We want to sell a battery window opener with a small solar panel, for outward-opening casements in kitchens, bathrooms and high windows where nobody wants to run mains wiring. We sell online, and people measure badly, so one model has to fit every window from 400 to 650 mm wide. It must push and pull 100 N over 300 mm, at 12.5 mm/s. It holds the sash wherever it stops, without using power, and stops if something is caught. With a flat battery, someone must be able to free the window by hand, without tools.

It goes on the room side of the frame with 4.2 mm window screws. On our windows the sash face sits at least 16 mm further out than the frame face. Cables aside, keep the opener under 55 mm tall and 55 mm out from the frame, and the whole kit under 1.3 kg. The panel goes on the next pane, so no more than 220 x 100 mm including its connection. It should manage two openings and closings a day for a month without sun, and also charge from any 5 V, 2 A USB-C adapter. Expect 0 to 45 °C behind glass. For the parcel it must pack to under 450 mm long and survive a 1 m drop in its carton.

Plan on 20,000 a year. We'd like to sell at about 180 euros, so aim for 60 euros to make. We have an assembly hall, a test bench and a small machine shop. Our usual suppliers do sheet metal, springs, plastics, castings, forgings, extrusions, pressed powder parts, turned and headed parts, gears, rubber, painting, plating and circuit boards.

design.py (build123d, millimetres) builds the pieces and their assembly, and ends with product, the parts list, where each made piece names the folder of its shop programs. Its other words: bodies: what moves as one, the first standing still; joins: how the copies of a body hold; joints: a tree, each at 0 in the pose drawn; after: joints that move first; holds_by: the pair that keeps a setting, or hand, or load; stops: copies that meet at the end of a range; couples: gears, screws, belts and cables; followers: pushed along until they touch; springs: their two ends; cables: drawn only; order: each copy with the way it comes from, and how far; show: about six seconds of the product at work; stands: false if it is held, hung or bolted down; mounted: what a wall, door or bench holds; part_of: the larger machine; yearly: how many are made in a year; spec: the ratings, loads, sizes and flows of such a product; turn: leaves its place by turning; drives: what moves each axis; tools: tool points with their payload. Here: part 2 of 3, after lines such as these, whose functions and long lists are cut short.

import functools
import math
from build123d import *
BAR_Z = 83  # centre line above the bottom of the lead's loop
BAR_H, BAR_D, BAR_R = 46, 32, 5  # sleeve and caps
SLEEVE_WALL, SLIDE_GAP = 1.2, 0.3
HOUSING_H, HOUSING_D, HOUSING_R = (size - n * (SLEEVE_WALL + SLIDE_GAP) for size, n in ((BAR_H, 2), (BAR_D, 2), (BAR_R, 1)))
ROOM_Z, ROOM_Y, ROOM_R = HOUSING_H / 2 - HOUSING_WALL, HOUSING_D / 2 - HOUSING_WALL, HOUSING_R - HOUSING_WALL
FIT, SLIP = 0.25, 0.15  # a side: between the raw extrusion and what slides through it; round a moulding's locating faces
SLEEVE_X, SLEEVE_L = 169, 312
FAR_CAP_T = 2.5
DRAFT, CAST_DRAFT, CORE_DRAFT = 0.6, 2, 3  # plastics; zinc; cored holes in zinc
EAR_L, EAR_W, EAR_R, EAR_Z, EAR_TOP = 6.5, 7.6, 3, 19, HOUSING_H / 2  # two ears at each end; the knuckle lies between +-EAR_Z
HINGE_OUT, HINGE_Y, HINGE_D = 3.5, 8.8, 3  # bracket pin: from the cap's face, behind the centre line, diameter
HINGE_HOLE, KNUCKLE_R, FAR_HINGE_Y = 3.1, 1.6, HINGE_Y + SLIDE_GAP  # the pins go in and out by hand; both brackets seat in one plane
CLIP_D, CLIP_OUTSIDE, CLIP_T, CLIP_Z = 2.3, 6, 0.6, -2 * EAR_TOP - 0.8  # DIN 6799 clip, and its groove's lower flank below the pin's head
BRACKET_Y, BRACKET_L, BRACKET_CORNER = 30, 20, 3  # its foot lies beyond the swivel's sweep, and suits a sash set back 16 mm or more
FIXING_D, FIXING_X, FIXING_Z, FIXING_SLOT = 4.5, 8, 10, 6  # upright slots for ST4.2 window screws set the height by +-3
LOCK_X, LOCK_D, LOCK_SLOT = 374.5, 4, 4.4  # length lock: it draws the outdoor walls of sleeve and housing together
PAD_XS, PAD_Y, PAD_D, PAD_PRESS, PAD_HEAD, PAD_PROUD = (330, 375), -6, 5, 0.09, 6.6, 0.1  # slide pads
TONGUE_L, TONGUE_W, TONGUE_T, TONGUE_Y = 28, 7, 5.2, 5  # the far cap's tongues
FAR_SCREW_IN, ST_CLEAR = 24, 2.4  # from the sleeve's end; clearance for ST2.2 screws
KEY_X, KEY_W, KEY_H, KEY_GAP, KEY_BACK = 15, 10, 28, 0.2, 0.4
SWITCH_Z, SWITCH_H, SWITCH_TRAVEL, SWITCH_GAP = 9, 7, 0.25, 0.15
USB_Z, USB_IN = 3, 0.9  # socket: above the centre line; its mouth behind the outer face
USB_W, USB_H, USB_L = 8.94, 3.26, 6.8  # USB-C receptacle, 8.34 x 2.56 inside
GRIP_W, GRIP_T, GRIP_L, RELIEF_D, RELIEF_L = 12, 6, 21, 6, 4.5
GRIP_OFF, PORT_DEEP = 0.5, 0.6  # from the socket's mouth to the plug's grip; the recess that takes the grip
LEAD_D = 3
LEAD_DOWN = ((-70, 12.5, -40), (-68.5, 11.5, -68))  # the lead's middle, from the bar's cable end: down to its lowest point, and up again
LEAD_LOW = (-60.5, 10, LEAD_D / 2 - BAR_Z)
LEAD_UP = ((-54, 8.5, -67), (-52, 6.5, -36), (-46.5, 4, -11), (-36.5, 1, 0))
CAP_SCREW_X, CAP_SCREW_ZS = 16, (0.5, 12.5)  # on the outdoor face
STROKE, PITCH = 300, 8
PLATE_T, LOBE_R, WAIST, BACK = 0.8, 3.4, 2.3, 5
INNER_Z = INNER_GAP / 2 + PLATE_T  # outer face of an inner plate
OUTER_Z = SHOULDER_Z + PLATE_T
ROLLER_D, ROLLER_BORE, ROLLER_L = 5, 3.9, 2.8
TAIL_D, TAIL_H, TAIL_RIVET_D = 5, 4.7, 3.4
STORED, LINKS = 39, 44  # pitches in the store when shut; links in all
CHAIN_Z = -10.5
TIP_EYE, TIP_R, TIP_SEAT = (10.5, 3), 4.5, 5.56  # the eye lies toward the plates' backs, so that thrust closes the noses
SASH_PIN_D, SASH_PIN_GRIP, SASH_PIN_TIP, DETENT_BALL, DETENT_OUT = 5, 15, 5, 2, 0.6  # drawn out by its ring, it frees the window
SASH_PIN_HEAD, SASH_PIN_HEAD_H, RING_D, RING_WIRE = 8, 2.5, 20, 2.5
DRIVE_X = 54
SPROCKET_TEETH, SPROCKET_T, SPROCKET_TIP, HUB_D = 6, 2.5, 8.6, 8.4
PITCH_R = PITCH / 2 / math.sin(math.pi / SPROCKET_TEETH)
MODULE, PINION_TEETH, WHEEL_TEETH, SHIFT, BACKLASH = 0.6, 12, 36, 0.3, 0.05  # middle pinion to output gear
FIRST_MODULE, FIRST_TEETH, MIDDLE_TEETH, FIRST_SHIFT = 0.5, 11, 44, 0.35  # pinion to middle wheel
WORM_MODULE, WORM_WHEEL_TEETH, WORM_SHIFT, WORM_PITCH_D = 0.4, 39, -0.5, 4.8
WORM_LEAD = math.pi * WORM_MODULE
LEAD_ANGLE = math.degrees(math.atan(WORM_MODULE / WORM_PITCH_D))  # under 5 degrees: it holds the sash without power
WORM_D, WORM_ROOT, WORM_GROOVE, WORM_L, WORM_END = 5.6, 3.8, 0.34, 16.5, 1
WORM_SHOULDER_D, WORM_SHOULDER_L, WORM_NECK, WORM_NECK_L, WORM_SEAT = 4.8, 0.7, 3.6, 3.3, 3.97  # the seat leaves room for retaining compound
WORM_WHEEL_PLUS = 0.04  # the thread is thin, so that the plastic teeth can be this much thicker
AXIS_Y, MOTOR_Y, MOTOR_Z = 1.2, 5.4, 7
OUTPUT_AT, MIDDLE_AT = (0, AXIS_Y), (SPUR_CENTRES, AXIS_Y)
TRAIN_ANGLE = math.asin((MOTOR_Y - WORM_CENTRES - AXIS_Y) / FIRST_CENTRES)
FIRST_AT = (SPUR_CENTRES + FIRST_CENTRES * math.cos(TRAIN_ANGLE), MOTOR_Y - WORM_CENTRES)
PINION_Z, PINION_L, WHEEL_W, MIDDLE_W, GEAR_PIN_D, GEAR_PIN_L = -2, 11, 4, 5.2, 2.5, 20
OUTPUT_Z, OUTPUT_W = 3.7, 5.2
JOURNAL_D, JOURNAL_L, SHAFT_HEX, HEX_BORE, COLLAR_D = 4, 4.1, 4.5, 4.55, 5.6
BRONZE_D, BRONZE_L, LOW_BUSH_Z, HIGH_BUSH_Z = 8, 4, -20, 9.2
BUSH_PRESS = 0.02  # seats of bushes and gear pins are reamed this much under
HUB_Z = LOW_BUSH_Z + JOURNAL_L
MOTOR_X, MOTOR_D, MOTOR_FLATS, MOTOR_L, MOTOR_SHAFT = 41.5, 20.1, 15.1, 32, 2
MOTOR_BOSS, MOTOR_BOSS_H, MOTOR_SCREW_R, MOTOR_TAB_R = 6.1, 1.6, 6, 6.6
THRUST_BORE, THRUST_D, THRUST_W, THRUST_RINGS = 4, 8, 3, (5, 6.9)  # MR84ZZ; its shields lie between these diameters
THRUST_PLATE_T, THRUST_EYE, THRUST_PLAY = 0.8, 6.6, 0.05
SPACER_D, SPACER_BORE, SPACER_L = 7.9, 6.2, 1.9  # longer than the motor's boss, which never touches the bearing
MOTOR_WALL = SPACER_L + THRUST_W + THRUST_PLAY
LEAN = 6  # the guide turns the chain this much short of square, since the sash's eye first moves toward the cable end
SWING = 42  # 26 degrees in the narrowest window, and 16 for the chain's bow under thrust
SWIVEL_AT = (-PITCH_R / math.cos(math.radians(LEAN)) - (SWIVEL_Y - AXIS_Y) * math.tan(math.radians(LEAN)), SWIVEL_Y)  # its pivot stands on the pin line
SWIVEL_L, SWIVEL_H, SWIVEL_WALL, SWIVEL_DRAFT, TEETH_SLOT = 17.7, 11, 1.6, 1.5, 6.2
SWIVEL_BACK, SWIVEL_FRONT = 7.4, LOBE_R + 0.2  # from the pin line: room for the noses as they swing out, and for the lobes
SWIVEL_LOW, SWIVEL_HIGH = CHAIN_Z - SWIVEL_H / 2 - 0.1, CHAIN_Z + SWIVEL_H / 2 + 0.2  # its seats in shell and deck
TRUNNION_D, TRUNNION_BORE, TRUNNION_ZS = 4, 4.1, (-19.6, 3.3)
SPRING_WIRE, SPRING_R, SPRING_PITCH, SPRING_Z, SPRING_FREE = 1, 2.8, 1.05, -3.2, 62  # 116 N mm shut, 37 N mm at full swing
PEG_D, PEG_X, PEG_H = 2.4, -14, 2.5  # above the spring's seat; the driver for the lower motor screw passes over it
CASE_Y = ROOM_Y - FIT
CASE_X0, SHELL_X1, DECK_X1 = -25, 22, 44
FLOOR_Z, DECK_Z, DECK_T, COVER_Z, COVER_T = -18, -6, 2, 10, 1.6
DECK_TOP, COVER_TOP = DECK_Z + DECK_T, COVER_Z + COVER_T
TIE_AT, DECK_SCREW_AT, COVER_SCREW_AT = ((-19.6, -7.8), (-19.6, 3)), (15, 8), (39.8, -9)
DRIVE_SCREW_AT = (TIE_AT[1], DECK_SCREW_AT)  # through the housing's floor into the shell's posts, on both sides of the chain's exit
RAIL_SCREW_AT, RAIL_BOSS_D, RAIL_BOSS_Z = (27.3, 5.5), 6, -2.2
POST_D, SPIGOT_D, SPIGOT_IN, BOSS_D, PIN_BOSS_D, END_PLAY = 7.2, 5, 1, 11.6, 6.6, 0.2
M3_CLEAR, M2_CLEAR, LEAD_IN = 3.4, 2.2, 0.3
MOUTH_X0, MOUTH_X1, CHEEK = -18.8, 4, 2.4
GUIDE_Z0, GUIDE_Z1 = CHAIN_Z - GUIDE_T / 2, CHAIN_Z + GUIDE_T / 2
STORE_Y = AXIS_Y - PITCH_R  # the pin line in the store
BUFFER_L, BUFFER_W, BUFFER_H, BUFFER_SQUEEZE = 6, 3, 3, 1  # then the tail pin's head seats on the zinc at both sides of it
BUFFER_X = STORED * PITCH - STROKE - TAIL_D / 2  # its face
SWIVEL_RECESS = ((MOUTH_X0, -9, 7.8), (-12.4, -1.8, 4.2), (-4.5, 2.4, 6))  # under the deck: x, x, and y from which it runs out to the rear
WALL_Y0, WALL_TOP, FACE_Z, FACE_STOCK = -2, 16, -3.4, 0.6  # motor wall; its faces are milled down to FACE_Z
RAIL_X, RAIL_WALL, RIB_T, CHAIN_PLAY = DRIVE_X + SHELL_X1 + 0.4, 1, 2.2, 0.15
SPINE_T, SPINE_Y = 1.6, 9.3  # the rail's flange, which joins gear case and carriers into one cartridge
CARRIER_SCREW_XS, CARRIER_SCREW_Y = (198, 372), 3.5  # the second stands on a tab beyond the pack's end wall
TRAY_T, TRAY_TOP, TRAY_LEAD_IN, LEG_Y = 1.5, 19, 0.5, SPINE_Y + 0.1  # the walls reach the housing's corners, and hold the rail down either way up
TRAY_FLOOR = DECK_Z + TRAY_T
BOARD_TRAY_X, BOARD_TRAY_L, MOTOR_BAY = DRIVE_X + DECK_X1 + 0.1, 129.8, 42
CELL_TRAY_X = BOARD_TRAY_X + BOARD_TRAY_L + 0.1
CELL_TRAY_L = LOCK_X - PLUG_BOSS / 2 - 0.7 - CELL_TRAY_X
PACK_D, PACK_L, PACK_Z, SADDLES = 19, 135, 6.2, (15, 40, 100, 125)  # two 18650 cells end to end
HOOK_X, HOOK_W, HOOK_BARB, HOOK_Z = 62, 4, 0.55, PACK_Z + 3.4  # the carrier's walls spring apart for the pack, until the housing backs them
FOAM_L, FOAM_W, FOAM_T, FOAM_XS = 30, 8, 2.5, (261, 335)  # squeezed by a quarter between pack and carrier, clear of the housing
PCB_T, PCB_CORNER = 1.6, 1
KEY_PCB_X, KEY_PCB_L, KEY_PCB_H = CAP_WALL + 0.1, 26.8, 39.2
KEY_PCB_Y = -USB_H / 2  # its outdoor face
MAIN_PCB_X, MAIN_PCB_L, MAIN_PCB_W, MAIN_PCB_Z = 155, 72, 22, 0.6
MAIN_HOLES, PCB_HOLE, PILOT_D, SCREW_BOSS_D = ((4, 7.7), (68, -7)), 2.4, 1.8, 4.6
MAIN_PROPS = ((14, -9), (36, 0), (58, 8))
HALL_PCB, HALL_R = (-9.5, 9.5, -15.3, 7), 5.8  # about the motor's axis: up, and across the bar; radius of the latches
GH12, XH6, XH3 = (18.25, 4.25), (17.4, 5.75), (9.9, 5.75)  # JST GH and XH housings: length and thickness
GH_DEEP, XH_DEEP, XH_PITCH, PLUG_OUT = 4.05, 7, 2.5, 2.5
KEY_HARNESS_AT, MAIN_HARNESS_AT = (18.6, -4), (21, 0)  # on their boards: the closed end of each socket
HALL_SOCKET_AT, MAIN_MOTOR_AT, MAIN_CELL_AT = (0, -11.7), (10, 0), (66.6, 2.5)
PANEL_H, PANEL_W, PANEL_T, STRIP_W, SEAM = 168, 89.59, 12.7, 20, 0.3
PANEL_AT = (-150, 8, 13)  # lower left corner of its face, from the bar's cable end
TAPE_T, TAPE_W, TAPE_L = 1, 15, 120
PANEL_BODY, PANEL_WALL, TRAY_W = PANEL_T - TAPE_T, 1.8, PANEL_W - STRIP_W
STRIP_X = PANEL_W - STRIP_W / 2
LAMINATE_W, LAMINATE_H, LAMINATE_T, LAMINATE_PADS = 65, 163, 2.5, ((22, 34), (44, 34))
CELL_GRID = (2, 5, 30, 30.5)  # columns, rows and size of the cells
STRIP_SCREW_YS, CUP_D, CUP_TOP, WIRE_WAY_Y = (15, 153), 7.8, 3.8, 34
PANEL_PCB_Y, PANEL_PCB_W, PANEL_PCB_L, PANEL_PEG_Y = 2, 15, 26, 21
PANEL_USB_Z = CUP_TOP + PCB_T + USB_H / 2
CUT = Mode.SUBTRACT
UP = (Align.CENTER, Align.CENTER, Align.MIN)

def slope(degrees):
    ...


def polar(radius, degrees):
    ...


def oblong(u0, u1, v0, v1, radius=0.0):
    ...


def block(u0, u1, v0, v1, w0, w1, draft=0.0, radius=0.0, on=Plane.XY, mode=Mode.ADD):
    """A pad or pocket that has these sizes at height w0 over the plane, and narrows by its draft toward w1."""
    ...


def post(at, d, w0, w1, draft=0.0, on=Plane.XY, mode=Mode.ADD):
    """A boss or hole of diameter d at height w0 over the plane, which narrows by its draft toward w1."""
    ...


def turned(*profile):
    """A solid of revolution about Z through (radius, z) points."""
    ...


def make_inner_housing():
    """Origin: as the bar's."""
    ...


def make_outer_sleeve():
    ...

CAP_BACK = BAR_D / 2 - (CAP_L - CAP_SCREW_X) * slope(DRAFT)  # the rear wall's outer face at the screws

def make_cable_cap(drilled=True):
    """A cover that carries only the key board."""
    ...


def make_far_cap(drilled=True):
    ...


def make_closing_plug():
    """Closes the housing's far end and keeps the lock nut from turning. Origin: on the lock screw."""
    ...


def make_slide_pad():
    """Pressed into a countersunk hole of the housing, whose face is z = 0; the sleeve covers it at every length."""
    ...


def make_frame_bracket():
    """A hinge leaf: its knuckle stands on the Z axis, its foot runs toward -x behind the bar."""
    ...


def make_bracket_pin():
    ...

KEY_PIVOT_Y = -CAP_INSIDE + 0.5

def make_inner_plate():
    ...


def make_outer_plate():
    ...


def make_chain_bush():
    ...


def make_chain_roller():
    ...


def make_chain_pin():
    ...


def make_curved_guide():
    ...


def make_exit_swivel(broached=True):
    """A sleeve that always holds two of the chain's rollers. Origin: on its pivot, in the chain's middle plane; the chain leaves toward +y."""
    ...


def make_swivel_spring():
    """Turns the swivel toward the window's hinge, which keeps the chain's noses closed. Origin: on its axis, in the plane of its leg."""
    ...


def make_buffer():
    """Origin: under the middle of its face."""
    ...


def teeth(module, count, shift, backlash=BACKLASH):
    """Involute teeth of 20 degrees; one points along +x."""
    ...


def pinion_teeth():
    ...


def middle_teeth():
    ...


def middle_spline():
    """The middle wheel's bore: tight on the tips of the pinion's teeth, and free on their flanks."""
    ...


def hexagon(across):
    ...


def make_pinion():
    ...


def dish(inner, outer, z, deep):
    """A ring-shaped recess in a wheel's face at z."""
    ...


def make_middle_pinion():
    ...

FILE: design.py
def make_middle_wheel():
    """Pressed on the lower end of its pinion, up to the shoulder."""
    with BuildPart() as wheel:
        extrude(middle_teeth(), MIDDLE_W, dir=(0, 0, 1))
        extrude(middle_spline(), MIDDLE_W, dir=(0, 0, 1), mode=CUT)
    return wheel.part


WORM_WHEEL_D = WORM_MODULE * (WORM_WHEEL_TEETH + 2 + 2 * WORM_SHIFT)
WORM_WHEEL_TWIST = math.degrees(WHEEL_W * slope(LEAD_ANGLE) / (WORM_MODULE * WORM_WHEEL_TEETH / 2))


def make_worm_wheel():
    """Moulded round the upper end of its pinion; right-hand teeth."""
    with BuildPart() as wheel:
        add(Solid.extrude_linear_with_rotation(teeth(WORM_MODULE, WORM_WHEEL_TEETH, WORM_SHIFT, -WORM_WHEEL_PLUS).face(), (0, 0, 0), (0, 0, WHEEL_W), WORM_WHEEL_TWIST))
        extrude(pinion_teeth(), WHEEL_W, dir=(0, 0, 1), mode=CUT)
    return wheel.part


def make_output_gear():
    with BuildPart() as gear:
        extrude(teeth(MODULE, WHEEL_TEETH, -SHIFT), OUTPUT_W, dir=(0, 0, 1))
        add([dish(4.6, 8.2, 0, 0.6), dish(4.6, 8.2, OUTPUT_W, -0.6)], mode=CUT)
        extrude(hexagon(HEX_BORE), OUTPUT_W, mode=CUT)
    return gear.part


def sprocket_teeth():
    """A tooth points along +x. Each flank is an arc about the next roller, as the chain swings into mesh."""
    seat, step = ROLLER_D / 2 + 0.15, 360 / SPROCKET_TEETH
    flank = [Vector(polar(PITCH_R, step)) + Vector(polar(PITCH - seat, angle)) for angle in (-step, 15 - step, 30 - step)]
    other = [Vector(at.X, -at.Y) for at in flank]
    with BuildSketch() as tooth_gap:
        with BuildLine():
            ThreePointArc(other[0], (PITCH_R - seat, 0), flank[0])
            ThreePointArc(*flank)
            Polyline(flank[2], (2 * PITCH_R, 0), other[2])
            ThreePointArc(*other)
        make_face()
    with BuildSketch() as wheel:
        Circle(SPROCKET_TIP)
        with PolarLocations(0, SPROCKET_TEETH, step / 2):
            add(tooth_gap.sketch, mode=CUT)
    return wheel.sketch


def make_sprocket():
    """Origin: in the middle of its teeth; the hub stands on the lower bush."""
    with BuildPart() as sprocket:
        extrude(sprocket_teeth(), SPROCKET_T / 2, both=True)
        post((0, 0), HUB_D, 0, HUB_Z - CHAIN_Z)
        extrude(hexagon(HEX_BORE), 10, both=True, mode=CUT)
    return sprocket.part


SHAFT_STEPS = [z - LOW_BUSH_Z for z in (HUB_Z + 0.05, CHAIN_Z + SPROCKET_T / 2, OUTPUT_Z, OUTPUT_Z + OUTPUT_W - 0.05, HIGH_BUSH_Z + BRONZE_L)]
JOURNAL = JOURNAL_D - 0.03


def make_output_shaft():
    low, collar0, collar1, high, end = SHAFT_STEPS
    with BuildPart() as shaft:
        Cylinder(JOURNAL / 2, end, align=UP)
        chamfer(shaft.edges().filter_by(GeomType.CIRCLE), 0.3)
        extrude(Pos(0, 0, low) * hexagon(SHAFT_HEX), high - low)
        post((0, 0), COLLAR_D, collar0, collar1)
    return shaft.part


WORM_NECK_Z = THRUST_W + WORM_SHOULDER_L
WORM_THREAD_Z = WORM_NECK_Z + WORM_NECK_L + (WORM_D - WORM_NECK) / 2


def make_worm():
    """One start, right-handed. The thrust bearing sits on its end at z = 0."""
    r, root, seat, bore = WORM_D / 2, WORM_ROOT / 2, WORM_SEAT / 2, MOTOR_SHAFT / 2
    mouth = WORM_GROOVE / 2 + (r + 0.05 - root) * slope(20)
    with BuildPart() as one_turn:
        with BuildLine():
            path = Helix(WORM_LEAD, WORM_LEAD, root)
        with BuildSketch(Plane.XZ):
            Polygon((root, -WORM_GROOVE / 2), (r + 0.05, -mouth), (r + 0.05, mouth), (root, WORM_GROOVE / 2), align=None)
        sweep(path=path, is_frenet=True)
    with BuildPart() as worm:
        add(turned((bore, 0), (seat - 0.2, 0), (seat, 0.2), (seat, THRUST_W), (WORM_SHOULDER_D / 2, THRUST_W), (WORM_SHOULDER_D / 2, WORM_NECK_Z),
                   (WORM_NECK / 2, WORM_NECK_Z), (WORM_NECK / 2, WORM_NECK_Z + WORM_NECK_L), (r, WORM_THREAD_Z), (r, WORM_L - WORM_END), (r - WORM_END, WORM_L), (bore, WORM_L)))
        for k in range(math.ceil((WORM_NECK_Z + mouth) / WORM_LEAD), int(WORM_L / WORM_LEAD) + 1):
            add(Pos(0, 0, k * WORM_LEAD) * one_turn.part, mode=CUT)
    return worm.part


THRUST_PLATE_L, THRUST_PLATE_W = 17.6, 10.2


def make_thrust_plate():
    """Traps the thrust bearing's outer ring against the spacer."""
    with BuildPart() as plate:
        with BuildSketch():
            RectangleRounded(THRUST_PLATE_L, THRUST_PLATE_W, 2.5)
            Circle(THRUST_EYE / 2, mode=CUT)
            with GridLocations(2 * MOTOR_SCREW_R, 0, 2, 1):
                Circle(M2_CLEAR / 2, mode=CUT)
        extrude(amount=THRUST_PLATE_T)
    return plate.part


def make_bearing_spacer():
    """Centres the motor's boss in the bearing's bore, and is the shoulder for the outer ring."""
    return ring(SPACER_BORE, SPACER_D, SPACER_L)


# ---------------------------------------------------------------- Castings
def machined_hole(at, d, w0, w1, on=Plane.XY):
    """From w0 over the plane, where it has its lead-in, to w1."""
    post(at, d, w0, w1, on=on, mode=CUT)
    post(at, d + 2 * LEAD_IN, w0, w0 + math.copysign(2 * LEAD_IN, w1 - w0), 45, on, CUT)


def bore(at, d, w0, w1, machined, core):
    """An upright hole as machined, or as cored from w0 with diameter core."""
    if machined:
        machined_hole(at, d, w0, w1)
    else:
        post(at, core, w0, w1, min(CORE_DRAFT, 6.2 / math.sqrt(abs(w1 - w0))), mode=CUT)


STOP_D, STOP_Y = 3.2, CASE_Y - 1.7  # the post that the swivel's side meets at full swing
SWING_STOP = (SWIVEL_AT[0] + (SWIVEL_FRONT + SWIVEL_WALL + STOP_D / 2 - 0.21) / math.cos(math.radians(SWING)) + (STOP_Y - SWIVEL_AT[1]) * slope(SWING), STOP_Y)


def make_chain_shell(machined=True):
    """The gear case's lower half: the chain turns its corner in it, and it is screwed flat on the housing's floor."""
    bevel, lobes = ROOM_R - FIT, LOBE_R + CHAIN_PLAY
    with BuildPart() as shell:
        block(CASE_X0, SHELL_X1, -CASE_Y, CASE_Y, FLOOR_Z, -ROOM_Z, CORE_DRAFT, 1)
        with BuildSketch(Plane.YZ):  # bevels clear the housing's corners
            Polygon((CASE_Y - bevel, -ROOM_Z), (CASE_Y, -ROOM_Z), (CASE_Y, bevel - ROOM_Z), align=None)
            mirror(about=Plane.YZ)
        extrude(amount=-CASE_X0, both=True, mode=CUT)
        post(OUTPUT_AT, BOSS_D, FLOOR_Z, LOW_BUSH_Z + BRONZE_L - 0.2, 5)
        block(9.5, SHELL_X1 - 0.3, STORE_Y + lobes, STORE_Y + lobes + CHEEK, FLOOR_Z, DECK_Z, CAST_DRAFT, 1)  # strips the chain off the sprocket
        post(SWING_STOP, STOP_D, FLOOR_Z, DECK_Z, CAST_DRAFT)
        for x0, x1 in ((CASE_X0 + 0.3, MOUTH_X0), (SWING_STOP[0], SHELL_X1 - 0.3)):  # the rear wall, on both sides of the swivel
            block(x0, x1, CASE_Y - 0.1 - CHEEK, CASE_Y - 0.1, FLOOR_Z, DECK_Z, CAST_DRAFT, 1)
        post(SWIVEL_AT, POST_D, FLOOR_Z, SWIVEL_LOW, 5)
        bore(SWIVEL_AT, TRUNNION_BORE, SWIVEL_LOW, -ROOM_Z, machined, TRUNNION_BORE - 0.5)
        post(DECK_SCREW_AT, POST_D, FLOOR_Z, DECK_Z, CAST_DRAFT)
        for at in TIE_AT:
            post(at, POST_D, FLOOR_Z, GUIDE_Z0, CAST_DRAFT)
            post(at, SPIGOT_D, GUIDE_Z0, GUIDE_Z1 + SPIGOT_IN, CAST_DRAFT)
        top, half = FLOOR_Z + BUFFER_H, BUFFER_W / 2
        block(BUFFER_X - BUFFER_L - 2.2, BUFFER_X + 1, STORE_Y - half - 2.4, STORE_Y + half + 2, FLOOR_Z, top, CORE_DRAFT, 1)
        block(BUFFER_X - 3, BUFFER_X + 3, STORE_Y + half + 1.3, STORE_Y + lobes + 2, FLOOR_Z, top, CORE_DRAFT, 1)  # ties it to the stripper
        block(BUFFER_X - BUFFER_L - 0.16, BUFFER_X + 2, STORE_Y - half - 0.2, STORE_Y + half + 0.2, top, FLOOR_Z, CORE_DRAFT, 0.5, mode=CUT)
        post((BUFFER_X - BUFFER_SQUEEZE + TAIL_D / 2, STORE_Y), TAIL_D + 0.2, top, FLOOR_Z, CAST_DRAFT, mode=CUT)  # the hard stop
        bore(OUTPUT_AT, BRONZE_D - BUSH_PRESS, LOW_BUSH_Z + BRONZE_L - 0.2, -ROOM_Z, machined, 7.5)
        for at, top in (*[(at, GUIDE_Z1 + SPIGOT_IN) for at in TIE_AT], (DECK_SCREW_AT, DECK_Z)):
            bore(at, 3, top, -ROOM_Z, machined, 2.3)
    return shell.part


def make_gear_case(machined=True):
    """A deck over the chain that carries the gear pins, the motor and the rail."""
    x0, x1 = MOTOR_X - MOTOR_WALL, MOTOR_X
    with BuildPart() as case:
        block(CASE_X0, DECK_X1, -CASE_Y, CASE_Y, DECK_Z, DECK_TOP, CORE_DRAFT, 1)
        for a, b, y in SWIVEL_RECESS:  # the deck steps up over the swivel, and seats its spring
            block(a - 0.8, b + 0.8, y - 0.8, CASE_Y - 0.2, DECK_TOP, SPRING_Z, 5, 1)
        for a, b, y in SWIVEL_RECESS:
            block(a, b, y, CASE_Y + 2, DECK_Z, SWIVEL_HIGH, 10, 1, mode=CUT)
        bore(SWIVEL_AT, TRUNNION_BORE, SPRING_Z, SWIVEL_HIGH, machined, TRUNNION_BORE - 0.5)
        post((PEG_X, SWIVEL_AT[1] - SPRING_R - (SPRING_WIRE + PEG_D) / 2 + 0.04), PEG_D, DECK_TOP, SPRING_Z + PEG_H, CAST_DRAFT)
        post(RAIL_SCREW_AT, RAIL_BOSS_D, DECK_TOP, RAIL_BOSS_Z, 5)
        bore(RAIL_SCREW_AT, 3, RAIL_BOSS_Z, DECK_Z, machined, 2.3)
        block(SHELL_X1 + 2, DECK_X1 - 1, LEG_Y, LEG_Y + 1.8, DECK_Z, DECK_Z - SPINE_T, CORE_DRAFT, 0.8)  # lines up the rail's flange
        block(x0 - FACE_STOCK, x1 + FACE_STOCK, WALL_Y0, CASE_Y - 0.2, DECK_TOP, WALL_TOP, 1.3, 0.8)
        block(COVER_SCREW_AT[0] - 1.4, COVER_SCREW_AT[0] + 1, COVER_SCREW_AT[1], WALL_Y0 + 1.5, DECK_TOP, COVER_Z - 1, CAST_DRAFT)
        post(COVER_SCREW_AT, POST_D, DECK_TOP, COVER_Z, CAST_DRAFT)
        for at in (MIDDLE_AT, FIRST_AT):
            post(at, PIN_BOSS_D, DECK_TOP, PINION_Z - END_PLAY / 2, 5)
            bore(at, GEAR_PIN_D - BUSH_PRESS, PINION_Z - END_PLAY / 2, DECK_Z, machined, GEAR_PIN_D - 0.4)
        for at in TIE_AT:
            post(at, POST_D + 0.4, DECK_Z, GUIDE_Z1, CORE_DRAFT)
            post(at, SPIGOT_D - 0.05, GUIDE_Z1, GUIDE_Z1 + SPIGOT_IN + 0.2, CORE_DRAFT, mode=CUT)
            bore(at, M3_CLEAR, DECK_TOP, GUIDE_Z1 + SPIGOT_IN + 0.2, machined, 3)
        post(OUTPUT_AT, COLLAR_D + 1.2, SPRING_Z, DECK_Z, 5, mode=CUT)
        bore(DECK_SCREW_AT, M3_CLEAR, DECK_TOP, DECK_Z, machined, 3)
        bore(COVER_SCREW_AT, 3, COVER_Z, DECK_Z, machined, 2.3)
        if machined:
            for a, b in ((x0 - 1, x0), (x1, x1 + 1)):
                block(a, b, WALL_Y0 - 1, CASE_Y, FACE_Z, WALL_TOP, mode=CUT)
            machined_hole((MOTOR_Y, MOTOR_Z), THRUST_D, x1, x0, Plane.YZ)
            for z in (MOTOR_SCREW_R, -MOTOR_SCREW_R):
                post((MOTOR_Y, MOTOR_Z + z), M2_CLEAR, x0, x1, on=Plane.YZ, mode=CUT)
    return case.part


COVER_X0, COVER_X1, GEAR_PIN_TOP = -23.8, 33.8, DECK_Z + GEAR_PIN_L


def make_gear_cover(machined=True):
    """Its walls stop where the gears come up to the housing."""
    x, y = COVER_SCREW_AT
    with BuildPart() as cover:
        block(COVER_X0, COVER_X1, -CASE_Y, CASE_Y, COVER_TOP, COVER_Z, CORE_DRAFT, 1.5)
        block(COVER_X1 - 3, x + 3.8, -CASE_Y + 0.2, y + 4.4, COVER_TOP, COVER_Z, CORE_DRAFT, 1.5)
        for box in ((COVER_X0 + 0.3, COVER_X0 + 2.6, 0.6 - CASE_Y, CASE_Y - 0.6), (COVER_X0 + 0.6, 19, 0.3 - CASE_Y, 2.6 - CASE_Y)):
            block(*box, COVER_Z, DECK_TOP, CAST_DRAFT, 0.9)
        block(COVER_X0 + 0.9, TIE_AT[0][0] + 3, 0.8 - CASE_Y, TIE_AT[0][1], COVER_Z, DECK_TOP, CAST_DRAFT)  # the corner
        for at in TIE_AT:
            post(at, POST_D + 0.2, COVER_Z, DECK_TOP, CAST_DRAFT)
            block(COVER_X0 + 0.9, at[0], at[1] - 3, at[1] + 3, COVER_Z, DECK_TOP, CAST_DRAFT)  # ties it to the end wall
            bore(at, M3_CLEAR, COVER_TOP, DECK_TOP, machined, 3.2)
        post(OUTPUT_AT, BOSS_D, COVER_Z, HIGH_BUSH_Z + 0.2, 8)
        post(OUTPUT_AT, BOSS_D, COVER_TOP, HIGH_BUSH_Z + BRONZE_L, 5)
        bore(OUTPUT_AT, BRONZE_D - BUSH_PRESS, HIGH_BUSH_Z + BRONZE_L, HIGH_BUSH_Z + 0.2, machined, 7.5)
        for at in (MIDDLE_AT, FIRST_AT):
            post(at, PIN_BOSS_D - 0.4, COVER_Z, PINION_Z + PINION_L + END_PLAY, 8)
            post(at, PIN_BOSS_D, COVER_TOP, GEAR_PIN_TOP, 5)
            bore(at, GEAR_PIN_D + 0.03, GEAR_PIN_TOP, PINION_Z + PINION_L + END_PLAY, machined, GEAR_PIN_D - 0.4)
        bore(COVER_SCREW_AT, M3_CLEAR, COVER_TOP, COVER_Z, machined, 3)
    return cover.part


# ---------------------------------------------------------------- Carriers and boards
def carrier(length, rear_wall_from):
    """A floor over the chain. It is screwed on the rail's flange, whose edge lines up its leg; its far end is tapered to lead into the housing."""
    with BuildPart() as tray:
        block(0, length, -CASE_Y, CASE_Y, DECK_Z, TRAY_FLOOR, 1)
        block(0.2, length - 0.2, 0.05 - CASE_Y, TRAY_T + 0.15 - CASE_Y, TRAY_FLOOR, TRAY_TOP, DRAFT)
        block(rear_wall_from + 0.2, length - 0.2, CASE_Y - TRAY_T - 0.15, CASE_Y - 0.05, TRAY_FLOOR, TRAY_TOP, DRAFT)
        block(1, length - 1, LEG_Y, LEG_Y + TRAY_T - 0.1, DECK_Z, -ROOM_Z, DRAFT)
        with BuildSketch(Plane.XZ):
            Polygon((length - 4, TRAY_TOP), (length, TRAY_TOP - 2), (length, TRAY_TOP), align=None)
            Polygon((length - 5, -ROOM_Z), (length, -ROOM_Z), (length, 2 - ROOM_Z), align=None)
        extrude(amount=CASE_Y, both=True, mode=CUT)
        for side in (1, -1):
            with BuildSketch(Plane.XY.offset(DECK_Z)):
                Polygon(*[(length - x, side * (CASE_Y - y)) for x, y in ((3, 0), (0, 0), (0, TRAY_LEAD_IN))][::-side], align=None)
            extrude(amount=TRAY_TOP - DECK_Z, taper=-DRAFT, mode=CUT)
    return tray.part


def make_board_carrier():
    x0, screw = MAIN_PCB_X - BOARD_TRAY_X, (CARRIER_SCREW_XS[0] - BOARD_TRAY_X, CARRIER_SCREW_Y)
    with BuildPart() as tray:
        add(carrier(BOARD_TRAY_L, MOTOR_BAY))
        for x, y in MAIN_HOLES:
            post((x0 + x, y), SCREW_BOSS_D, TRAY_FLOOR, MAIN_PCB_Z, 1)
            post((x0 + x, y), PILOT_D, MAIN_PCB_Z, DECK_Z + 1, mode=CUT)
        for x, y in MAIN_PROPS:
            post((x0 + x, y), 2, TRAY_FLOOR, MAIN_PCB_Z, 1)
        post(screw, SCREW_BOSS_D, TRAY_FLOOR, MAIN_PCB_Z - 1, 1)
        post(screw, PILOT_D, DECK_Z, MAIN_PCB_Z, mode=CUT)
    return tray.part


HOOK_BACK, WINDOW_HALF = CASE_Y - TRAY_T + 0.35, HOOK_W / 2 + (HOOK_Z + ROOM_Z) * slope(DRAFT)


def hook_window(side):
    """The mould's way to the underside of a hook."""
    y0, y1 = sorted((side * (PACK_D / 2 - 1.3), side * HOOK_BACK))
    return block(HOOK_X - WINDOW_HALF, HOOK_X + WINDOW_HALF, y0, y1, -ROOM_Z, HOOK_Z, DRAFT, mode=Mode.PRIVATE)


def pack_hook(side):
    tip = PACK_D / 2 - HOOK_BARB
    with BuildPart() as hook:
        with BuildSketch(Plane.YZ):
            Polygon(*[(side * y, HOOK_Z + z) for y, z in ((tip, 0), (tip + 0.45, -1.4), (HOOK_BACK, -1.4), (HOOK_BACK, 6))][::side], align=None)
        extrude(amount=2 * HOOK_X)
        block(HOOK_X - WINDOW_HALF, HOOK_X + WINDOW_HALF, -BAR_D, BAR_D, -ROOM_Z, TRAY_TOP, DRAFT, mode=Mode.INTERSECT)
    return hook.part


def make_battery_carrier():
    screw = (CARRIER_SCREW_XS[1] - CELL_TRAY_X, CARRIER_SCREW_Y)
    with BuildPart() as tray:
        with BuildPart(mode=Mode.PRIVATE) as saddles:
            for x in SADDLES:
                block(x - 0.6, x + 0.6, 1 - CASE_Y, CASE_Y - 1, TRAY_FLOOR, PACK_Z - 2, DRAFT)
            post((0, PACK_Z), PACK_D, 0, CELL_TRAY_L, on=Plane.YZ, mode=CUT)
        add([carrier(CELL_TRAY_L, 0), saddles.part])
        for x in (0.4, CELL_TRAY_L - 0.4 - TRAY_T):  # the pack's lead leaves over the far one
            block(x, x + TRAY_T, 1 - CASE_Y, CASE_Y - 1, TRAY_FLOOR, PACK_Z, DRAFT)
        tab = SCREW_BOSS_D / 2 + 1
        block(CELL_TRAY_L - tab, screw[0] + tab, screw[1] - tab, screw[1] + tab, DECK_Z, TRAY_FLOOR, 1, 1)
        post(screw, SCREW_BOSS_D, TRAY_FLOOR, MAIN_PCB_Z - 1, 1)
        post(screw, PILOT_D, DECK_Z, MAIN_PCB_Z, mode=CUT)
        for side in (1, -1):
            add(hook_window(side), mode=CUT)
            add(pack_hook(side))
    return tray.part


def make_foam_pad():
    with BuildPart() as pad:
        block(-FOAM_L / 2, FOAM_L / 2, -FOAM_W / 2, FOAM_W / 2, 0, FOAM_T, radius=1.5)
    return pad.part


KEY_PCB = (KEY_PCB_X, KEY_PCB_X + KEY_PCB_L, -KEY_PCB_H / 2, KEY_PCB_H / 2)
MAIN_PCB = (0, MAIN_PCB_L, -MAIN_PCB_W / 2, MAIN_PCB_W / 2)
PANEL_PCB = (-PANEL_PCB_W / 2, PANEL_PCB_W / 2, PANEL_PCB_Y, PANEL_PCB_Y + PANEL_PCB_L)
MAIN_PCB_HOLES = [(*at, PCB_HOLE) for at in MAIN_HOLES]
HALL_PCB_HOLES = [(0, 0, MOTOR_BOSS + 0.3)]
PANEL_PCB_HOLES = [(0, STRIP_SCREW_YS[0], PCB_HOLE), (4.5, PANEL_PEG_Y - 2, 2)]
TAB_HOLE = 1.8


def bare_board(box, holes=()):
    with BuildPart() as board:
        with BuildSketch():
            add(oblong(*box, PCB_CORNER))
            for x, y, d in holes:
                with Locations((x, y)):
                    Circle(d / 2, mode=CUT)
        extrude(amount=PCB_T)
    return board.part


def make_key_board():
    """USB-C socket, keys, light and the Bluetooth module, whose antenna lies under the plastic cap."""
    return bare_board(KEY_PCB)


def make_main_board():
    """Charger, regulator, H-bridge and shunt."""
    return bare_board(MAIN_PCB, MAIN_PCB_HOLES)


def make_hall_board():
    """Soldered to the motor's terminals; two Hall latches read the magnet ring."""
    return bare_board(HALL_PCB, HALL_PCB_HOLES + [(x, 0, TAB_HOLE) for x in (MOTOR_TAB_R, -MOTOR_TAB_R)])


def make_panel_board():
    return bare_board(PANEL_PCB, PANEL_PCB_HOLES)


# ---------------------------------------------------------------- Solar panel: z = 0 lies toward the glass, +z toward the room
def wire_way():
    """The laminate's wires pass through the tray's wall here."""
    return block(TRAY_W - PANEL_WALL - 1, TRAY_W + 2, WIRE_WAY_Y - 2.5, WIRE_WAY_Y + 2.5, 0, 7.5, 3, mode=Mode.PRIVATE)


def make_panel_tray():
    """Holds the laminate, and runs on under the strip as the foot that is taped to the pane."""
    w, foot_x = PANEL_WALL, PANEL_W - PANEL_WALL - 0.1
    with BuildPart() as tray:
        block(0, TRAY_W, 0, PANEL_H, 0, PANEL_BODY, DRAFT, 0.8)
        fillet(tray.faces().sort_by(Axis.Z)[-1].edges(), 0.5)
        block(w, TRAY_W - w, w, PANEL_H - w, 0, PANEL_BODY - w, DRAFT, 0.6, mode=CUT)
        for k in range(1, 4):  # ribs under the laminate
            y = k * PANEL_H / 4 + 8
            block(w - 0.6, TRAY_W - w + 0.6, y - 0.6, y + 0.6, PANEL_BODY - w, LAMINATE_T, DRAFT)
        for y in (w + 6, PANEL_H - w - 6):
            block(w - 0.6, TRAY_W - w + 0.6, y - 0.6, y + 0.6, PANEL_BODY - w, LAMINATE_T, DRAFT)
        block(TRAY_W - 1, foot_x, w + 0.1, PANEL_H - w - 0.1, 0, w, 1, 0.6)
        block(STRIP_X - USB_W / 2, STRIP_X + USB_W / 2, PORT_DEEP, w + 0.1, 0, CUP_TOP + PCB_T - 0.1, 1)  # closes the strip's notch behind the socket
        block(STRIP_X - USB_W / 2 - 0.1, STRIP_X + USB_W / 2 + 0.1, w - 0.5, PANEL_PCB_Y + 1, 0, CUP_TOP, 1)
        for y in STRIP_SCREW_YS:
            post((STRIP_X, y), CUP_D, w, CUP_TOP, 3)
            post((STRIP_X, y), CUP_D - 3, 0, CUP_TOP - w, 3, mode=CUT)
            post((STRIP_X, y), PCB_HOLE, 0, CUP_TOP, mode=CUT)
        x, y, d = PANEL_PCB_HOLES[1]
        post((STRIP_X + x, y), d - 0.08, w, CUP_TOP + PCB_T, DRAFT)
        add(wire_way(), mode=CUT)
    return tray.part


def strip_hollows():
    """Its inside, which is open toward the tray; the notch for the socket; the recess for the plug's grip."""
    w = PANEL_WALL
    return [block(TRAY_W - 3, PANEL_W - w, w, PANEL_H - w, 0, PANEL_BODY - w, DRAFT, 0.6, mode=Mode.PRIVATE),
            block(STRIP_X - USB_W / 2 - 0.3, STRIP_X + USB_W / 2 + 0.3, -0.5, w + 1, 0, PANEL_USB_Z + USB_H / 2 + 0.1, 1, mode=Mode.PRIVATE),
            block(STRIP_X - GRIP_W / 2 - 0.4, STRIP_X + GRIP_W / 2 + 0.4, -2, PORT_DEEP + 0.1, 0, PANEL_USB_Z + GRIP_T / 2 + 0.3, DRAFT, mode=Mode.PRIVATE)]


def make_panel_strip():
    with BuildPart() as strip:
        block(TRAY_W + SEAM, PANEL_W, 0, PANEL_H, 0, PANEL_BODY, DRAFT, 0.8)
        fillet(strip.faces().sort_by(Axis.Z)[-1].edges(), 0.5)
        add(strip_hollows(), mode=CUT)
        for y, foot in zip(STRIP_SCREW_YS, (CUP_TOP + PCB_T, CUP_TOP)):  # the lower boss clamps the board
            post((STRIP_X, y), SCREW_BOSS_D, PANEL_BODY - PANEL_WALL, foot, 1)
            post((STRIP_X, y), PILOT_D, foot, PANEL_BODY - 1.2, mode=CUT)
    return strip.part


def make_foam_tape():
    with BuildPart() as tape:
        block(-TAPE_W / 2, TAPE_W / 2, -TAPE_L / 2, TAPE_L / 2, 0, TAPE_T, radius=2)
    return tape.part


# ---------------------------------------------------------------- Bought pieces
def cell_grid():
    columns, rows, wide, high = CELL_GRID
    with BuildSketch() as cells:
        with GridLocations(wide + 1, high + 1, columns, rows):
            Rectangle(wide, high)
    return cells.sketch


def make_solar_laminate():
    """Its cells face -z, through the pane."""
    with BuildPart() as laminate:
        block(-LAMINATE_W / 2, LAMINATE_W / 2, -LAMINATE_H / 2, LAMINATE_H / 2, 0, LAMINATE_T, radius=1.5)
        extrude(cell_grid(), 0.3, mode=CUT)
    return laminate.part

def make_solar_cells():
    with BuildPart() as cells:
        extrude(cell_grid(), 0.3)
    return cells.part


def can(width, top, bottom):
    with BuildPart() as body:
        with BuildSketch(Plane.XY.offset(bottom)):
            Circle(width / 2)
            Rectangle(width + 1, width - MOTOR_D + MOTOR_FLATS, mode=Mode.INTERSECT)
        extrude(amount=top - bottom)
    return body.part


MAGNET_Z, MAGNET_H = -MOTOR_L - PCB_T - 0.4, 3  # the ring's face toward the motor


def make_motor():
    """Size 180 can. Its front lies on z = 0 and its shaft points to +z."""
    with BuildPart() as motor:
        add(can(MOTOR_D, 0, 4 - MOTOR_L))
        fillet(motor.faces().sort_by(Axis.Z)[-1].edges(), 0.9)
        add(can(MOTOR_D - 0.8, 4 - MOTOR_L, -MOTOR_L))  # brush cap
        post((0, 0), MOTOR_BOSS, -MOTOR_L - 1.5, MOTOR_BOSS_H)
        post((0, 0), 5.1, MOTOR_BOSS_H - 0.4, MOTOR_BOSS_H, mode=CUT)
        post((0, 0), MOTOR_SHAFT + 0.04, -2 * MOTOR_L, MOTOR_L, mode=CUT)
        for side in (1, -1):
            block(side * MOTOR_TAB_R - 0.2, side * MOTOR_TAB_R + 0.2, -0.85, 0.85, -MOTOR_L - 3, -MOTOR_L)  # terminals
            post((side * MOTOR_SCREW_R, 0), 2, 0, -4.5, mode=CUT)
    return motor.part


def make_motor_shaft():
    with BuildPart() as shaft:
        post((0, 0), MOTOR_SHAFT, MAGNET_Z - MAGNET_H - 0.3, SPACER_L + WORM_L)
        chamfer(shaft.edges().filter_by(GeomType.CIRCLE), 0.2)
        post((0, 0), MOTOR_SHAFT + 0.02, SPACER_L + 1, SPACER_L + 9)  # knurl
    return shaft.part


def ring(inner, outer, height, edge=0.0):
    with BuildPart() as piece:
        Cylinder(outer / 2, height, align=UP)
        Cylinder(inner / 2, height, align=UP, mode=CUT)
        if edge:
            chamfer(piece.edges().filter_by(GeomType.CIRCLE), edge)
    return piece.part


def make_magnet_ring():
    return ring(MOTOR_SHAFT + 0.04, 6, MAGNET_H, 0.2)


def make_thrust_inner_ring():
    return ring(THRUST_BORE, THRUST_RINGS[0], THRUST_W)


def make_thrust_outer_ring():
    r, shield = THRUST_RINGS[0] / 2 + 0.02, THRUST_RINGS[1] / 2
    return turned((r, 0.3), (shield, 0.3), (shield, 0), (THRUST_D / 2, 0), (THRUST_D / 2, THRUST_W), (shield, THRUST_W), (shield, THRUST_W - 0.3), (r, THRUST_W - 0.3))


def make_bronze_bush():
    return ring(JOURNAL_D, BRONZE_D, BRONZE_L, 0.2)


def make_gear_pin():
    r = GEAR_PIN_D / 2
    return turned((0, 0), (r - 0.13, 0), (r, 0.5), (r, GEAR_PIN_L - 0.24), (r - 0.24, GEAR_PIN_L), (0, GEAR_PIN_L))


def make_battery_pack():
    with BuildPart() as pack:
        Cylinder(PACK_D / 2, PACK_L, align=UP)
        fillet(pack.edges().filter_by(GeomType.CIRCLE), 1)
    return pack.part


def make_switch_body():
    leg = [(2.7, 1), (2.7, 1.3), (3.7, 1.3), (3.7, 0.3), (4.5, 0.3), (4.5, 0), (3.4, 0), (3.4, 1)]
    with BuildPart() as body:
        Box(6, 6, 3.5, align=UP)
        post((0, 0), 3.7, 2.2, 3.5, mode=CUT)
        for y in (-2.25, 2.25):
            with BuildSketch(Plane.XZ.offset(y)):
                Polygon(*leg, align=None)
                mirror(about=Plane.YZ)
            extrude(amount=0.35, both=True)
    return body.part


def make_switch_button():
    return turned((0, 2.7), (1.75, 2.7), (1.75, SWITCH_H - 0.15), (1.6, SWITCH_H), (0, SWITCH_H))


def stadium(width, height, z0, z1, mode=Mode.ADD):
    return block(-width / 2, width / 2, -height / 2, height / 2, z0, z1, radius=height / 2 - 0.05, mode=mode)


def make_usb_socket():
    """USB-C receptacle; its mouth lies on z = 0 and faces +z."""
    with BuildPart() as socket:
        stadium(USB_W, USB_H, 0, -USB_L)
        stadium(8.34, 2.56, 0, -6.2, CUT)
        block(-3.35, 3.35, -0.35, 0.35, -6.2, -1.2)
    return socket.part


def make_usb_shell():
    """USB-C plug, 8.25 x 2.4; it points to -z."""
    with BuildPart() as shell:
        stadium(8.25, 2.4, 0, -6.65)
        block(-3.35, 3.35, -0.34, 0.34, -6.65, -1.2, mode=CUT)  # its contacts pinch the socket's tongue
    return shell.part


def make_usb_grip():
    with BuildPart() as grip:
        block(-GRIP_W / 2, GRIP_W / 2, -GRIP_T / 2, GRIP_T / 2, 0, GRIP_L, radius=2)
        fillet(grip.faces().sort_by(Axis.Z)[-1].edges(), 1.2)
        post((0, 0), RELIEF_D - 0.2, GRIP_L - 1.5, GRIP_L + RELIEF_L, 2)
        fillet(grip.faces().sort_by(Axis.Z)[-1].edges(), 0.6)
    return grip.part


def make_usb_cord():
    """Hangs between the two plugs; origin as the bar's."""
    panel, bar = [(BAR.inverse() * plug * Pos(0, 0, GRIP_L + RELIEF_L)).position for plug in USB_PLUGS[::-1]]
    with BuildPart() as cord:
        with BuildLine() as path:
            Spline(panel, *LEAD_DOWN, LEAD_LOW, tangents=(-Z, X))
            Spline(LEAD_LOW, *LEAD_UP, bar, tangents=(X, X))
        with BuildSketch(Plane(panel, z_dir=-Z)):
            Circle(LEAD_D / 2)
        sweep(path=path.wire())
    return cord.part


def wire_socket(size, deep):
    """A keyed JST header; its closed end lies on z = 0."""
    x, y = size[0] / 2, size[1] / 2
    with BuildPart() as socket:
        block(-x, x, -y, y, 0, deep)
        block(0.6 - x, x - 0.6, 0.6 - y, y - 0.6, 1.2, deep, mode=CUT)
        block(-1.2, 1.2, y - 0.6, y, 1.2, deep, mode=CUT)
    return socket.part


def wire_plug(size, deep):
    """Its housing; z = 0 is the mouth of the socket."""
    x, y = size[0] / 2 - 0.59, size[1] / 2 - 0.59
    with BuildPart() as plug:
        block(-x, x, -y, y, 1.3 - deep, PLUG_OUT)
        block(-1.1, 1.1, y, y + 0.55, 1.3 - deep, PLUG_OUT)  # key
        block(-x - 0.5, x + 0.5, -y, y, PLUG_OUT - 1, PLUG_OUT)  # finger ledges
    return plug.part


def make_harness_socket():
    return wire_socket(GH12, GH_DEEP)


def make_harness_side_socket():
    return wire_socket(GH12, GH_DEEP)


def make_motor_socket():
    return wire_socket(XH6, XH_DEEP)


def make_battery_socket():
    return wire_socket(XH3, XH_DEEP)


def make_harness_plug():
    return wire_plug(GH12, GH_DEEP)


def make_motor_plug():
    return wire_plug(XH6, XH_DEEP)


def make_battery_plug():
    return wire_plug(XH3, XH_DEEP)


def screw(d, length, head_d, head_h, hexagon_key=0.0, point=0.0):
    """The head bears on z = 0; it has a hexagon socket, or else a cross recess."""
    tip = [(0, -length), (0.1 * d, -length), (d / 2, point - length)] if point else [(0, -length), (0.38 * d, -length), (d / 2, 0.12 * d - length)]
    rim = head_h * (0.15 if hexagon_key else 0.45)
    with BuildPart() as piece:
        with BuildSketch(Plane.XZ):
            with BuildLine():
                Polyline((0.25 * head_d, head_h), (0, head_h), *tip, (d / 2, 0), (head_d / 2, 0), (head_d / 2, rim))
                SagittaArc((head_d / 2, rim), (0.25 * head_d, head_h), -0.035 * head_d)
            make_face()
        revolve(axis=Axis.Z)
        with BuildSketch(Plane.XY.offset(head_h)):
            if hexagon_key:
                RegularPolygon(hexagon_key / 2, 6, major_radius=False)
            else:
                Rectangle(0.45 * head_d, 0.1 * head_d)
                Rectangle(0.1 * head_d, 0.45 * head_d)
        extrude(amount=-0.65 * head_h, mode=CUT)
    return piece.part


def make_tie_screw():
    return screw(3, 25, 5.6, 2.4)


def make_case_screw():
    return screw(3, 8, 5.7, 1.65, 2)


def make_drive_screw():
    return screw(3, 6, 5.7, 1.65, 2)


def make_motor_screw():
    return screw(2, 8, 4, 1.6)


def make_lock_screw():
    return screw(4, 8, 7.6, 2.2, 2.5)


def make_far_cap_screw():
    return screw(2.2, 6.5, 6.5, 1.1, point=1.2)


def make_board_screw():
    return screw(2.2, 6.5, 4.2, 1.83, point=1.76)


def make_strip_screw():
    return screw(2.2, 8, 4.2, 1.83, point=1.76)


def make_window_screw():
    return screw(4.2, 16, 8, 3.49, point=3.36)


def make_lock_washer():
    return ring(4.3, 9, 0.8)


def make_lock_nut():
    with BuildPart() as nut:
        extrude(hexagon(7), 3.2)
        add(turned((2, 0), (3.5, 0), (4.1, 0.43), (4.1, 2.77), (3.5, 3.2), (2, 3.2)), mode=Mode.INTERSECT)
    return nut.part


def make_bracket_clip():
    with BuildPart() as clip:
        add(ring(CLIP_D, CLIP_OUTSIDE, CLIP_T))
        with BuildSketch():
            Polygon((0, -0.95), (0.8, -0.95), (3.5, -1.6), (3.5, 1.6), (0.8, 0.95), (0, 0.95), align=None)
        extrude(amount=CLIP_T, mode=CUT)
    return clip.part


def make_sash_pin():
    """Its head seats on z = 0."""
    r, head, end = SASH_PIN_D / 2, SASH_PIN_HEAD / 2, -SASH_PIN_GRIP - SASH_PIN_TIP
    with BuildPart() as pin:
        add(turned((0, end), (r - 0.75, end), (r, end + 0.75), (r, 0), (head, 0), (head, SASH_PIN_HEAD_H - 0.3), (head - 0.3, SASH_PIN_HEAD_H), (0, SASH_PIN_HEAD_H)))
        with Locations((r + DETENT_OUT - DETENT_BALL / 2, 0, 0.2 - SASH_PIN_GRIP - DETENT_BALL / 2)):
            Sphere(DETENT_BALL / 2)
        with Locations(Location((0, 0, RING_D / 2 + 1), (90, 0, 0))):
            Torus((RING_D - RING_WIRE) / 2, RING_WIRE / 2)
    return pin.part


# ---------------------------------------------------------------- Places
def facing(at, z_dir, x_dir):
    return Plane(at, x_dir=x_dir, z_dir=z_dir).location


X, Y, Z = Vector(1, 0, 0), Vector(0, 1, 0), Vector(0, 0, 1)
BAR = Pos(0, 0, BAR_Z)
DRIVE = BAR * Pos(DRIVE_X, 0, 0)
MOTOR = DRIVE * facing((MOTOR_X, MOTOR_Y, MOTOR_Z), -X, Z)
SLEEVE = BAR * Pos(SLEEVE_X, -SLIDE_GAP, 0)
FAR_END = SLEEVE * Pos(SLEEVE_L, 0, 0)
KEY_BOARD = BAR * facing((0, KEY_PCB_Y, 0), -Y, X)
MAIN_BOARD = BAR * Pos(MAIN_PCB_X, 0, MAIN_PCB_Z)
HALL_BOARD = DRIVE * facing((MOTOR_X + MOTOR_L, MOTOR_Y, MOTOR_Z), X, -Z)
PANEL = BAR * facing((PANEL_AT[0], PANEL_AT[1] + PANEL_BODY, PANEL_AT[2]), -Y, X)
PANEL_BOARD = PANEL * Pos(STRIP_X, 0, CUP_TOP)
KEY = BAR * facing((KEY_X, KEY_PIVOT_Y, 0), -Y, X)
SWITCHES = [KEY_BOARD * Pos(KEY_X, z, PCB_T) for z in (SWITCH_Z, -SWITCH_Z)]
HINGES = [BAR * Pos(-HINGE_OUT, HINGE_Y, 0), FAR_END * Pos(FAR_CAP_T + HINGE_OUT, FAR_HINGE_Y, 0)]
BRACKETS = [HINGES[0] * Rot(0, 180, 0), HINGES[1]]
USB_SOCKETS = [BAR * facing((USB_IN, 0, USB_Z), -X, Z), PANEL * facing((STRIP_X, USB_IN, PANEL_USB_Z), -Y, X)]
USB_PLUGS = [socket * Pos(0, 0, GRIP_OFF) for socket in USB_SOCKETS]
KEY_SOCKET = KEY_BOARD * facing((*KEY_HARNESS_AT, -GH12[1] / 2), Y, X)
HARNESS_SOCKET = MAIN_BOARD * facing((*MAIN_HARNESS_AT, PCB_T), Z, Y)
MOTOR_SOCKETS = [HALL_BOARD * Pos(*HALL_SOCKET_AT, PCB_T), MAIN_BOARD * facing((*MAIN_MOTOR_AT, PCB_T), Z, -Y)]
BATTERY_SOCKET = MAIN_BOARD * facing((*MAIN_CELL_AT, PCB_T), Z, Y)
HARNESS_PLUGS = [socket * Pos(0, 0, GH_DEEP) for socket in (KEY_SOCKET, HARNESS_SOCKET)]
MOTOR_PLUGS = [socket * Pos(0, 0, XH_DEEP) for socket in MOTOR_SOCKETS]
BATTERY_PLUG = BATTERY_SOCKET * Pos(0, 0, XH_DEEP)
PACK = BAR * facing((CELL_TRAY_X + (CELL_TRAY_L - PACK_L) / 2, 0, PACK_Z), X, Y)

# The chain stands fully drawn in, tail first in the list
PINS = [(k * PITCH, STORE_Y) for k in range(STORED, -1, -1)]
PINS.append((-PITCH_R * math.sin(math.tau / SPROCKET_TEETH), AXIS_Y - PITCH_R * math.cos(math.tau / SPROCKET_TEETH)))
EXIT = Vector(OUTPUT_AT) + Vector(polar(PITCH_R, 180 + LEAN))  # where the pin line leaves the sprocket
BEHIND = (Vector(PINS[-1]) - EXIT).rotate(Axis.Z, -LEAN)
PINS.append(tuple(EXIT + Vector(polar(BEHIND.Y + math.sqrt(PITCH**2 - BEHIND.X**2), 90 + LEAN)))[:2])
EXIT_Y = PINS[-1][1] + math.sqrt(PITCH**2 - (SWIVEL_AT[0] - PINS[-1][0]) ** 2)  # the first pin in the swivel
PINS += [(SWIVEL_AT[0], EXIT_Y + k * PITCH) for k in range(LINKS + 1 - len(PINS))]
HEADINGS = [math.degrees(math.atan2(b[1] - a[1], b[0] - a[0])) for a, b in zip(PINS, PINS[1:])]
JOINTS = [DRIVE * Pos(*at, CHAIN_Z) for at in PINS]
LINK_PLACES = [joint * Rot(0, 0, heading) for joint, heading in zip(JOINTS, HEADINGS)]
TIP = LINK_PLACES[-1] * Pos(PITCH, 0, 0)
SWIVEL = DRIVE * Pos(*SWIVEL_AT, CHAIN_Z)
SPRING = DRIVE * Pos(*SWIVEL_AT, SPRING_Z + SPRING_WIRE / 2)
SASH = Pos((TIP * Pos(*TIP_EYE, 0)).position)

# Each gear is turned so that its teeth mesh
MIDDLE_TURN = 180 + 180 / PINION_TEETH
FIRST_TURN = math.degrees(TRAIN_ANGLE) + 180 + 180 / FIRST_TEETH - (MIDDLE_TURN - math.degrees(TRAIN_ANGLE)) * MIDDLE_TEETH / FIRST_TEETH
TOOTH_X = FIRST_AT[0] - math.radians(FIRST_TURN + WORM_WHEEL_TWIST / 2 - 90) * WORM_MODULE * WORM_WHEEL_TEETH / 2
WORM_TURN = -90 - 360 * (MOTOR_X - SPACER_L - TOOTH_X) / WORM_LEAD
MIDDLE = DRIVE * Pos(*MIDDLE_AT, PINION_Z) * Rot(0, 0, MIDDLE_TURN)
FIRST = DRIVE * Pos(*FIRST_AT, PINION_Z) * Rot(0, 0, FIRST_TURN)
OUTPUT = DRIVE * Pos(*OUTPUT_AT, 0)

if __name__ == "__main__":
    inner_plate, outer_plate, chain_bush, chain_roller, chain_pin = make_inner_plate(), make_outer_plate(), make_chain_bush(), make_chain_roller(), make_chain_pin()
    case_screw, drive_screw, board_screw, window_screw, slide_pad = make_case_screw(), make_drive_screw(), make_board_screw(), make_window_screw(), make_slide_pad()
    assembly = Compound(children=[
        BAR * make_inner_housing(),  # Inner housing-1
        BAR * make_cable_cap(),  # Cable cap-1
        SLEEVE * make_outer_sleeve(),  # Outer sleeve-1
        FAR_END * make_far_cap(),  # Far cap-1
        *[FAR_END * facing((-FAR_SCREW_IN, TONGUE_Y, side * BAR_H / 2), Z * side, X) * make_far_cap_screw() for side in (1, -1)],  # Far cap screw
        *[BAR * facing((x, PAD_Y, side * HOUSING_H / 2), Z * side, X) * slide_pad for side in (1, -1) for x in PAD_XS],  # Slide pad
        BAR * Pos(LOCK_X, 0, 0) * make_closing_plug(),  # Closing plug-1
        BAR * facing((LOCK_X, ROOM_Y, 0), -Y, X) * make_lock_nut(),  # Lock nut-1
        BAR * facing((LOCK_X, BAR_D / 2 - SLIDE_GAP, 0), Y, X) * make_lock_washer(),  # Lock washer-1
        BAR * facing((LOCK_X, BAR_D / 2 - SLIDE_GAP + 0.8, 0), Y, X) * make_lock_screw(),  # Lock screw-1
        *[place * make_frame_bracket() for place in BRACKETS],  # Frame bracket
        *[place * Pos(0, 0, EAR_TOP) * make_bracket_pin() for place in HINGES],  # Bracket pin
        *[place * Pos(0, 0, EAR_TOP + CLIP_Z + 0.025) * Rot(0, 0, 90) * make_bracket_clip() for place in HINGES],  # Bracket clip
        *[place * facing((-FIXING_X, BRACKET_Y - HINGE_Y, z), -Y, X) * window_screw for place in BRACKETS for z in (FIXING_Z, -FIXING_Z)],  # Frame screw
        DRIVE * make_chain_shell(),  # Chain shell-1
        DRIVE * make_gear_case(),  # Gear case-1
        DRIVE * make_gear_cover(),  # Gear cover-1
        DRIVE * Pos(0, 0, GUIDE_Z0) * make_curved_guide(),  # Curved guide-1
        SWIVEL * make_exit_swivel(),  # Exit swivel-1
        SPRING * make_swivel_spring(),  # Swivel spring-1
        DRIVE * Pos(BUFFER_X, STORE_Y, FLOOR_Z) * make_buffer(),  # Buffer-1
        *[OUTPUT * Pos(0, 0, z) * make_bronze_bush() for z in (LOW_BUSH_Z, HIGH_BUSH_Z)],  # Bronze bush
        *[DRIVE * Pos(*at, DECK_Z) * make_gear_pin() for at in (FIRST_AT, MIDDLE_AT)],  # Gear pin
        *[DRIVE * Pos(*at, COVER_TOP) * make_tie_screw() for at in TIE_AT],  # Tie screw
        *[DRIVE * Pos(*at, z) * case_screw for at, z in ((DECK_SCREW_AT, DECK_TOP), (COVER_SCREW_AT, COVER_TOP))],  # Case screw
        *[DRIVE * facing((*at, -HOUSING_H / 2), -Z, X) * drive_screw for at in DRIVE_SCREW_AT],  # Drive screw
        *[BAR * facing((CAP_SCREW_X, CAP_BACK + 0.02, z), Y, X) * board_screw for z in CAP_SCREW_ZS],  # Cap screw
        OUTPUT * Pos(0, 0, LOW_BUSH_Z) * make_output_shaft(),  # Output shaft-1
        OUTPUT * Pos(0, 0, CHAIN_Z) * make_sprocket(),  # Sprocket-1
        OUTPUT * Pos(0, 0, OUTPUT_Z) * make_output_gear(),  # Output gear-1
        FIRST * make_pinion(),  # Pinion-1
        MIDDLE * make_middle_pinion(),  # Middle pinion-1
        MIDDLE * make_middle_wheel(),  # Middle wheel-1
        FIRST * Pos(0, 0, PINION_L - WHEEL_W) * make_worm_wheel(),  # Worm wheel-1
        MOTOR * make_motor(),  # Motor-1
        MOTOR * make_motor_shaft(),  # Motor shaft-1
        MOTOR * make_bearing_spacer(),  # Bearing spacer-1
        MOTOR * Pos(0, 0, SPACER_L) * Rot(0, 0, WORM_TURN) * make_worm(),  # Worm-1
        MOTOR * Pos(0, 0, SPACER_L) * make_thrust_inner_ring(),  # Thrust inner ring-1
        MOTOR * Pos(0, 0, SPACER_L) * make_thrust_outer_ring(),  # Thrust outer ring-1
        MOTOR * Pos(0, 0, MOTOR_WALL) * make_thrust_plate(),  # Thrust plate-1
        *[MOTOR * Pos(x, 0, MOTOR_WALL + THRUST_PLATE_T) * make_motor_screw() for x in (MOTOR_SCREW_R, -MOTOR_SCREW_R)],  # Motor screw
        MOTOR * Pos(0, 0, MAGNET_Z - MAGNET_H) * make_magnet_ring(),  # Magnet ring-1
        *[place * Pos(0, 0, z) * inner_plate for place in LINK_PLACES[0::2] for z in (-INNER_Z, INNER_Z - PLATE_T)],  # Inner plate
        *[place * Pos(0, 0, z) * outer_plate for place in LINK_PLACES[1::2] for z in (-OUTER_Z, OUTER_Z - PLATE_T)],  # Outer plate
        *[place * chain_bush for place in JOINTS[:-1]],  # Chain bush
        *[place * chain_roller for place in JOINTS[:-1]],  # Chain roller
        *[place * chain_pin for place in JOINTS[1:]],  # Chain pin
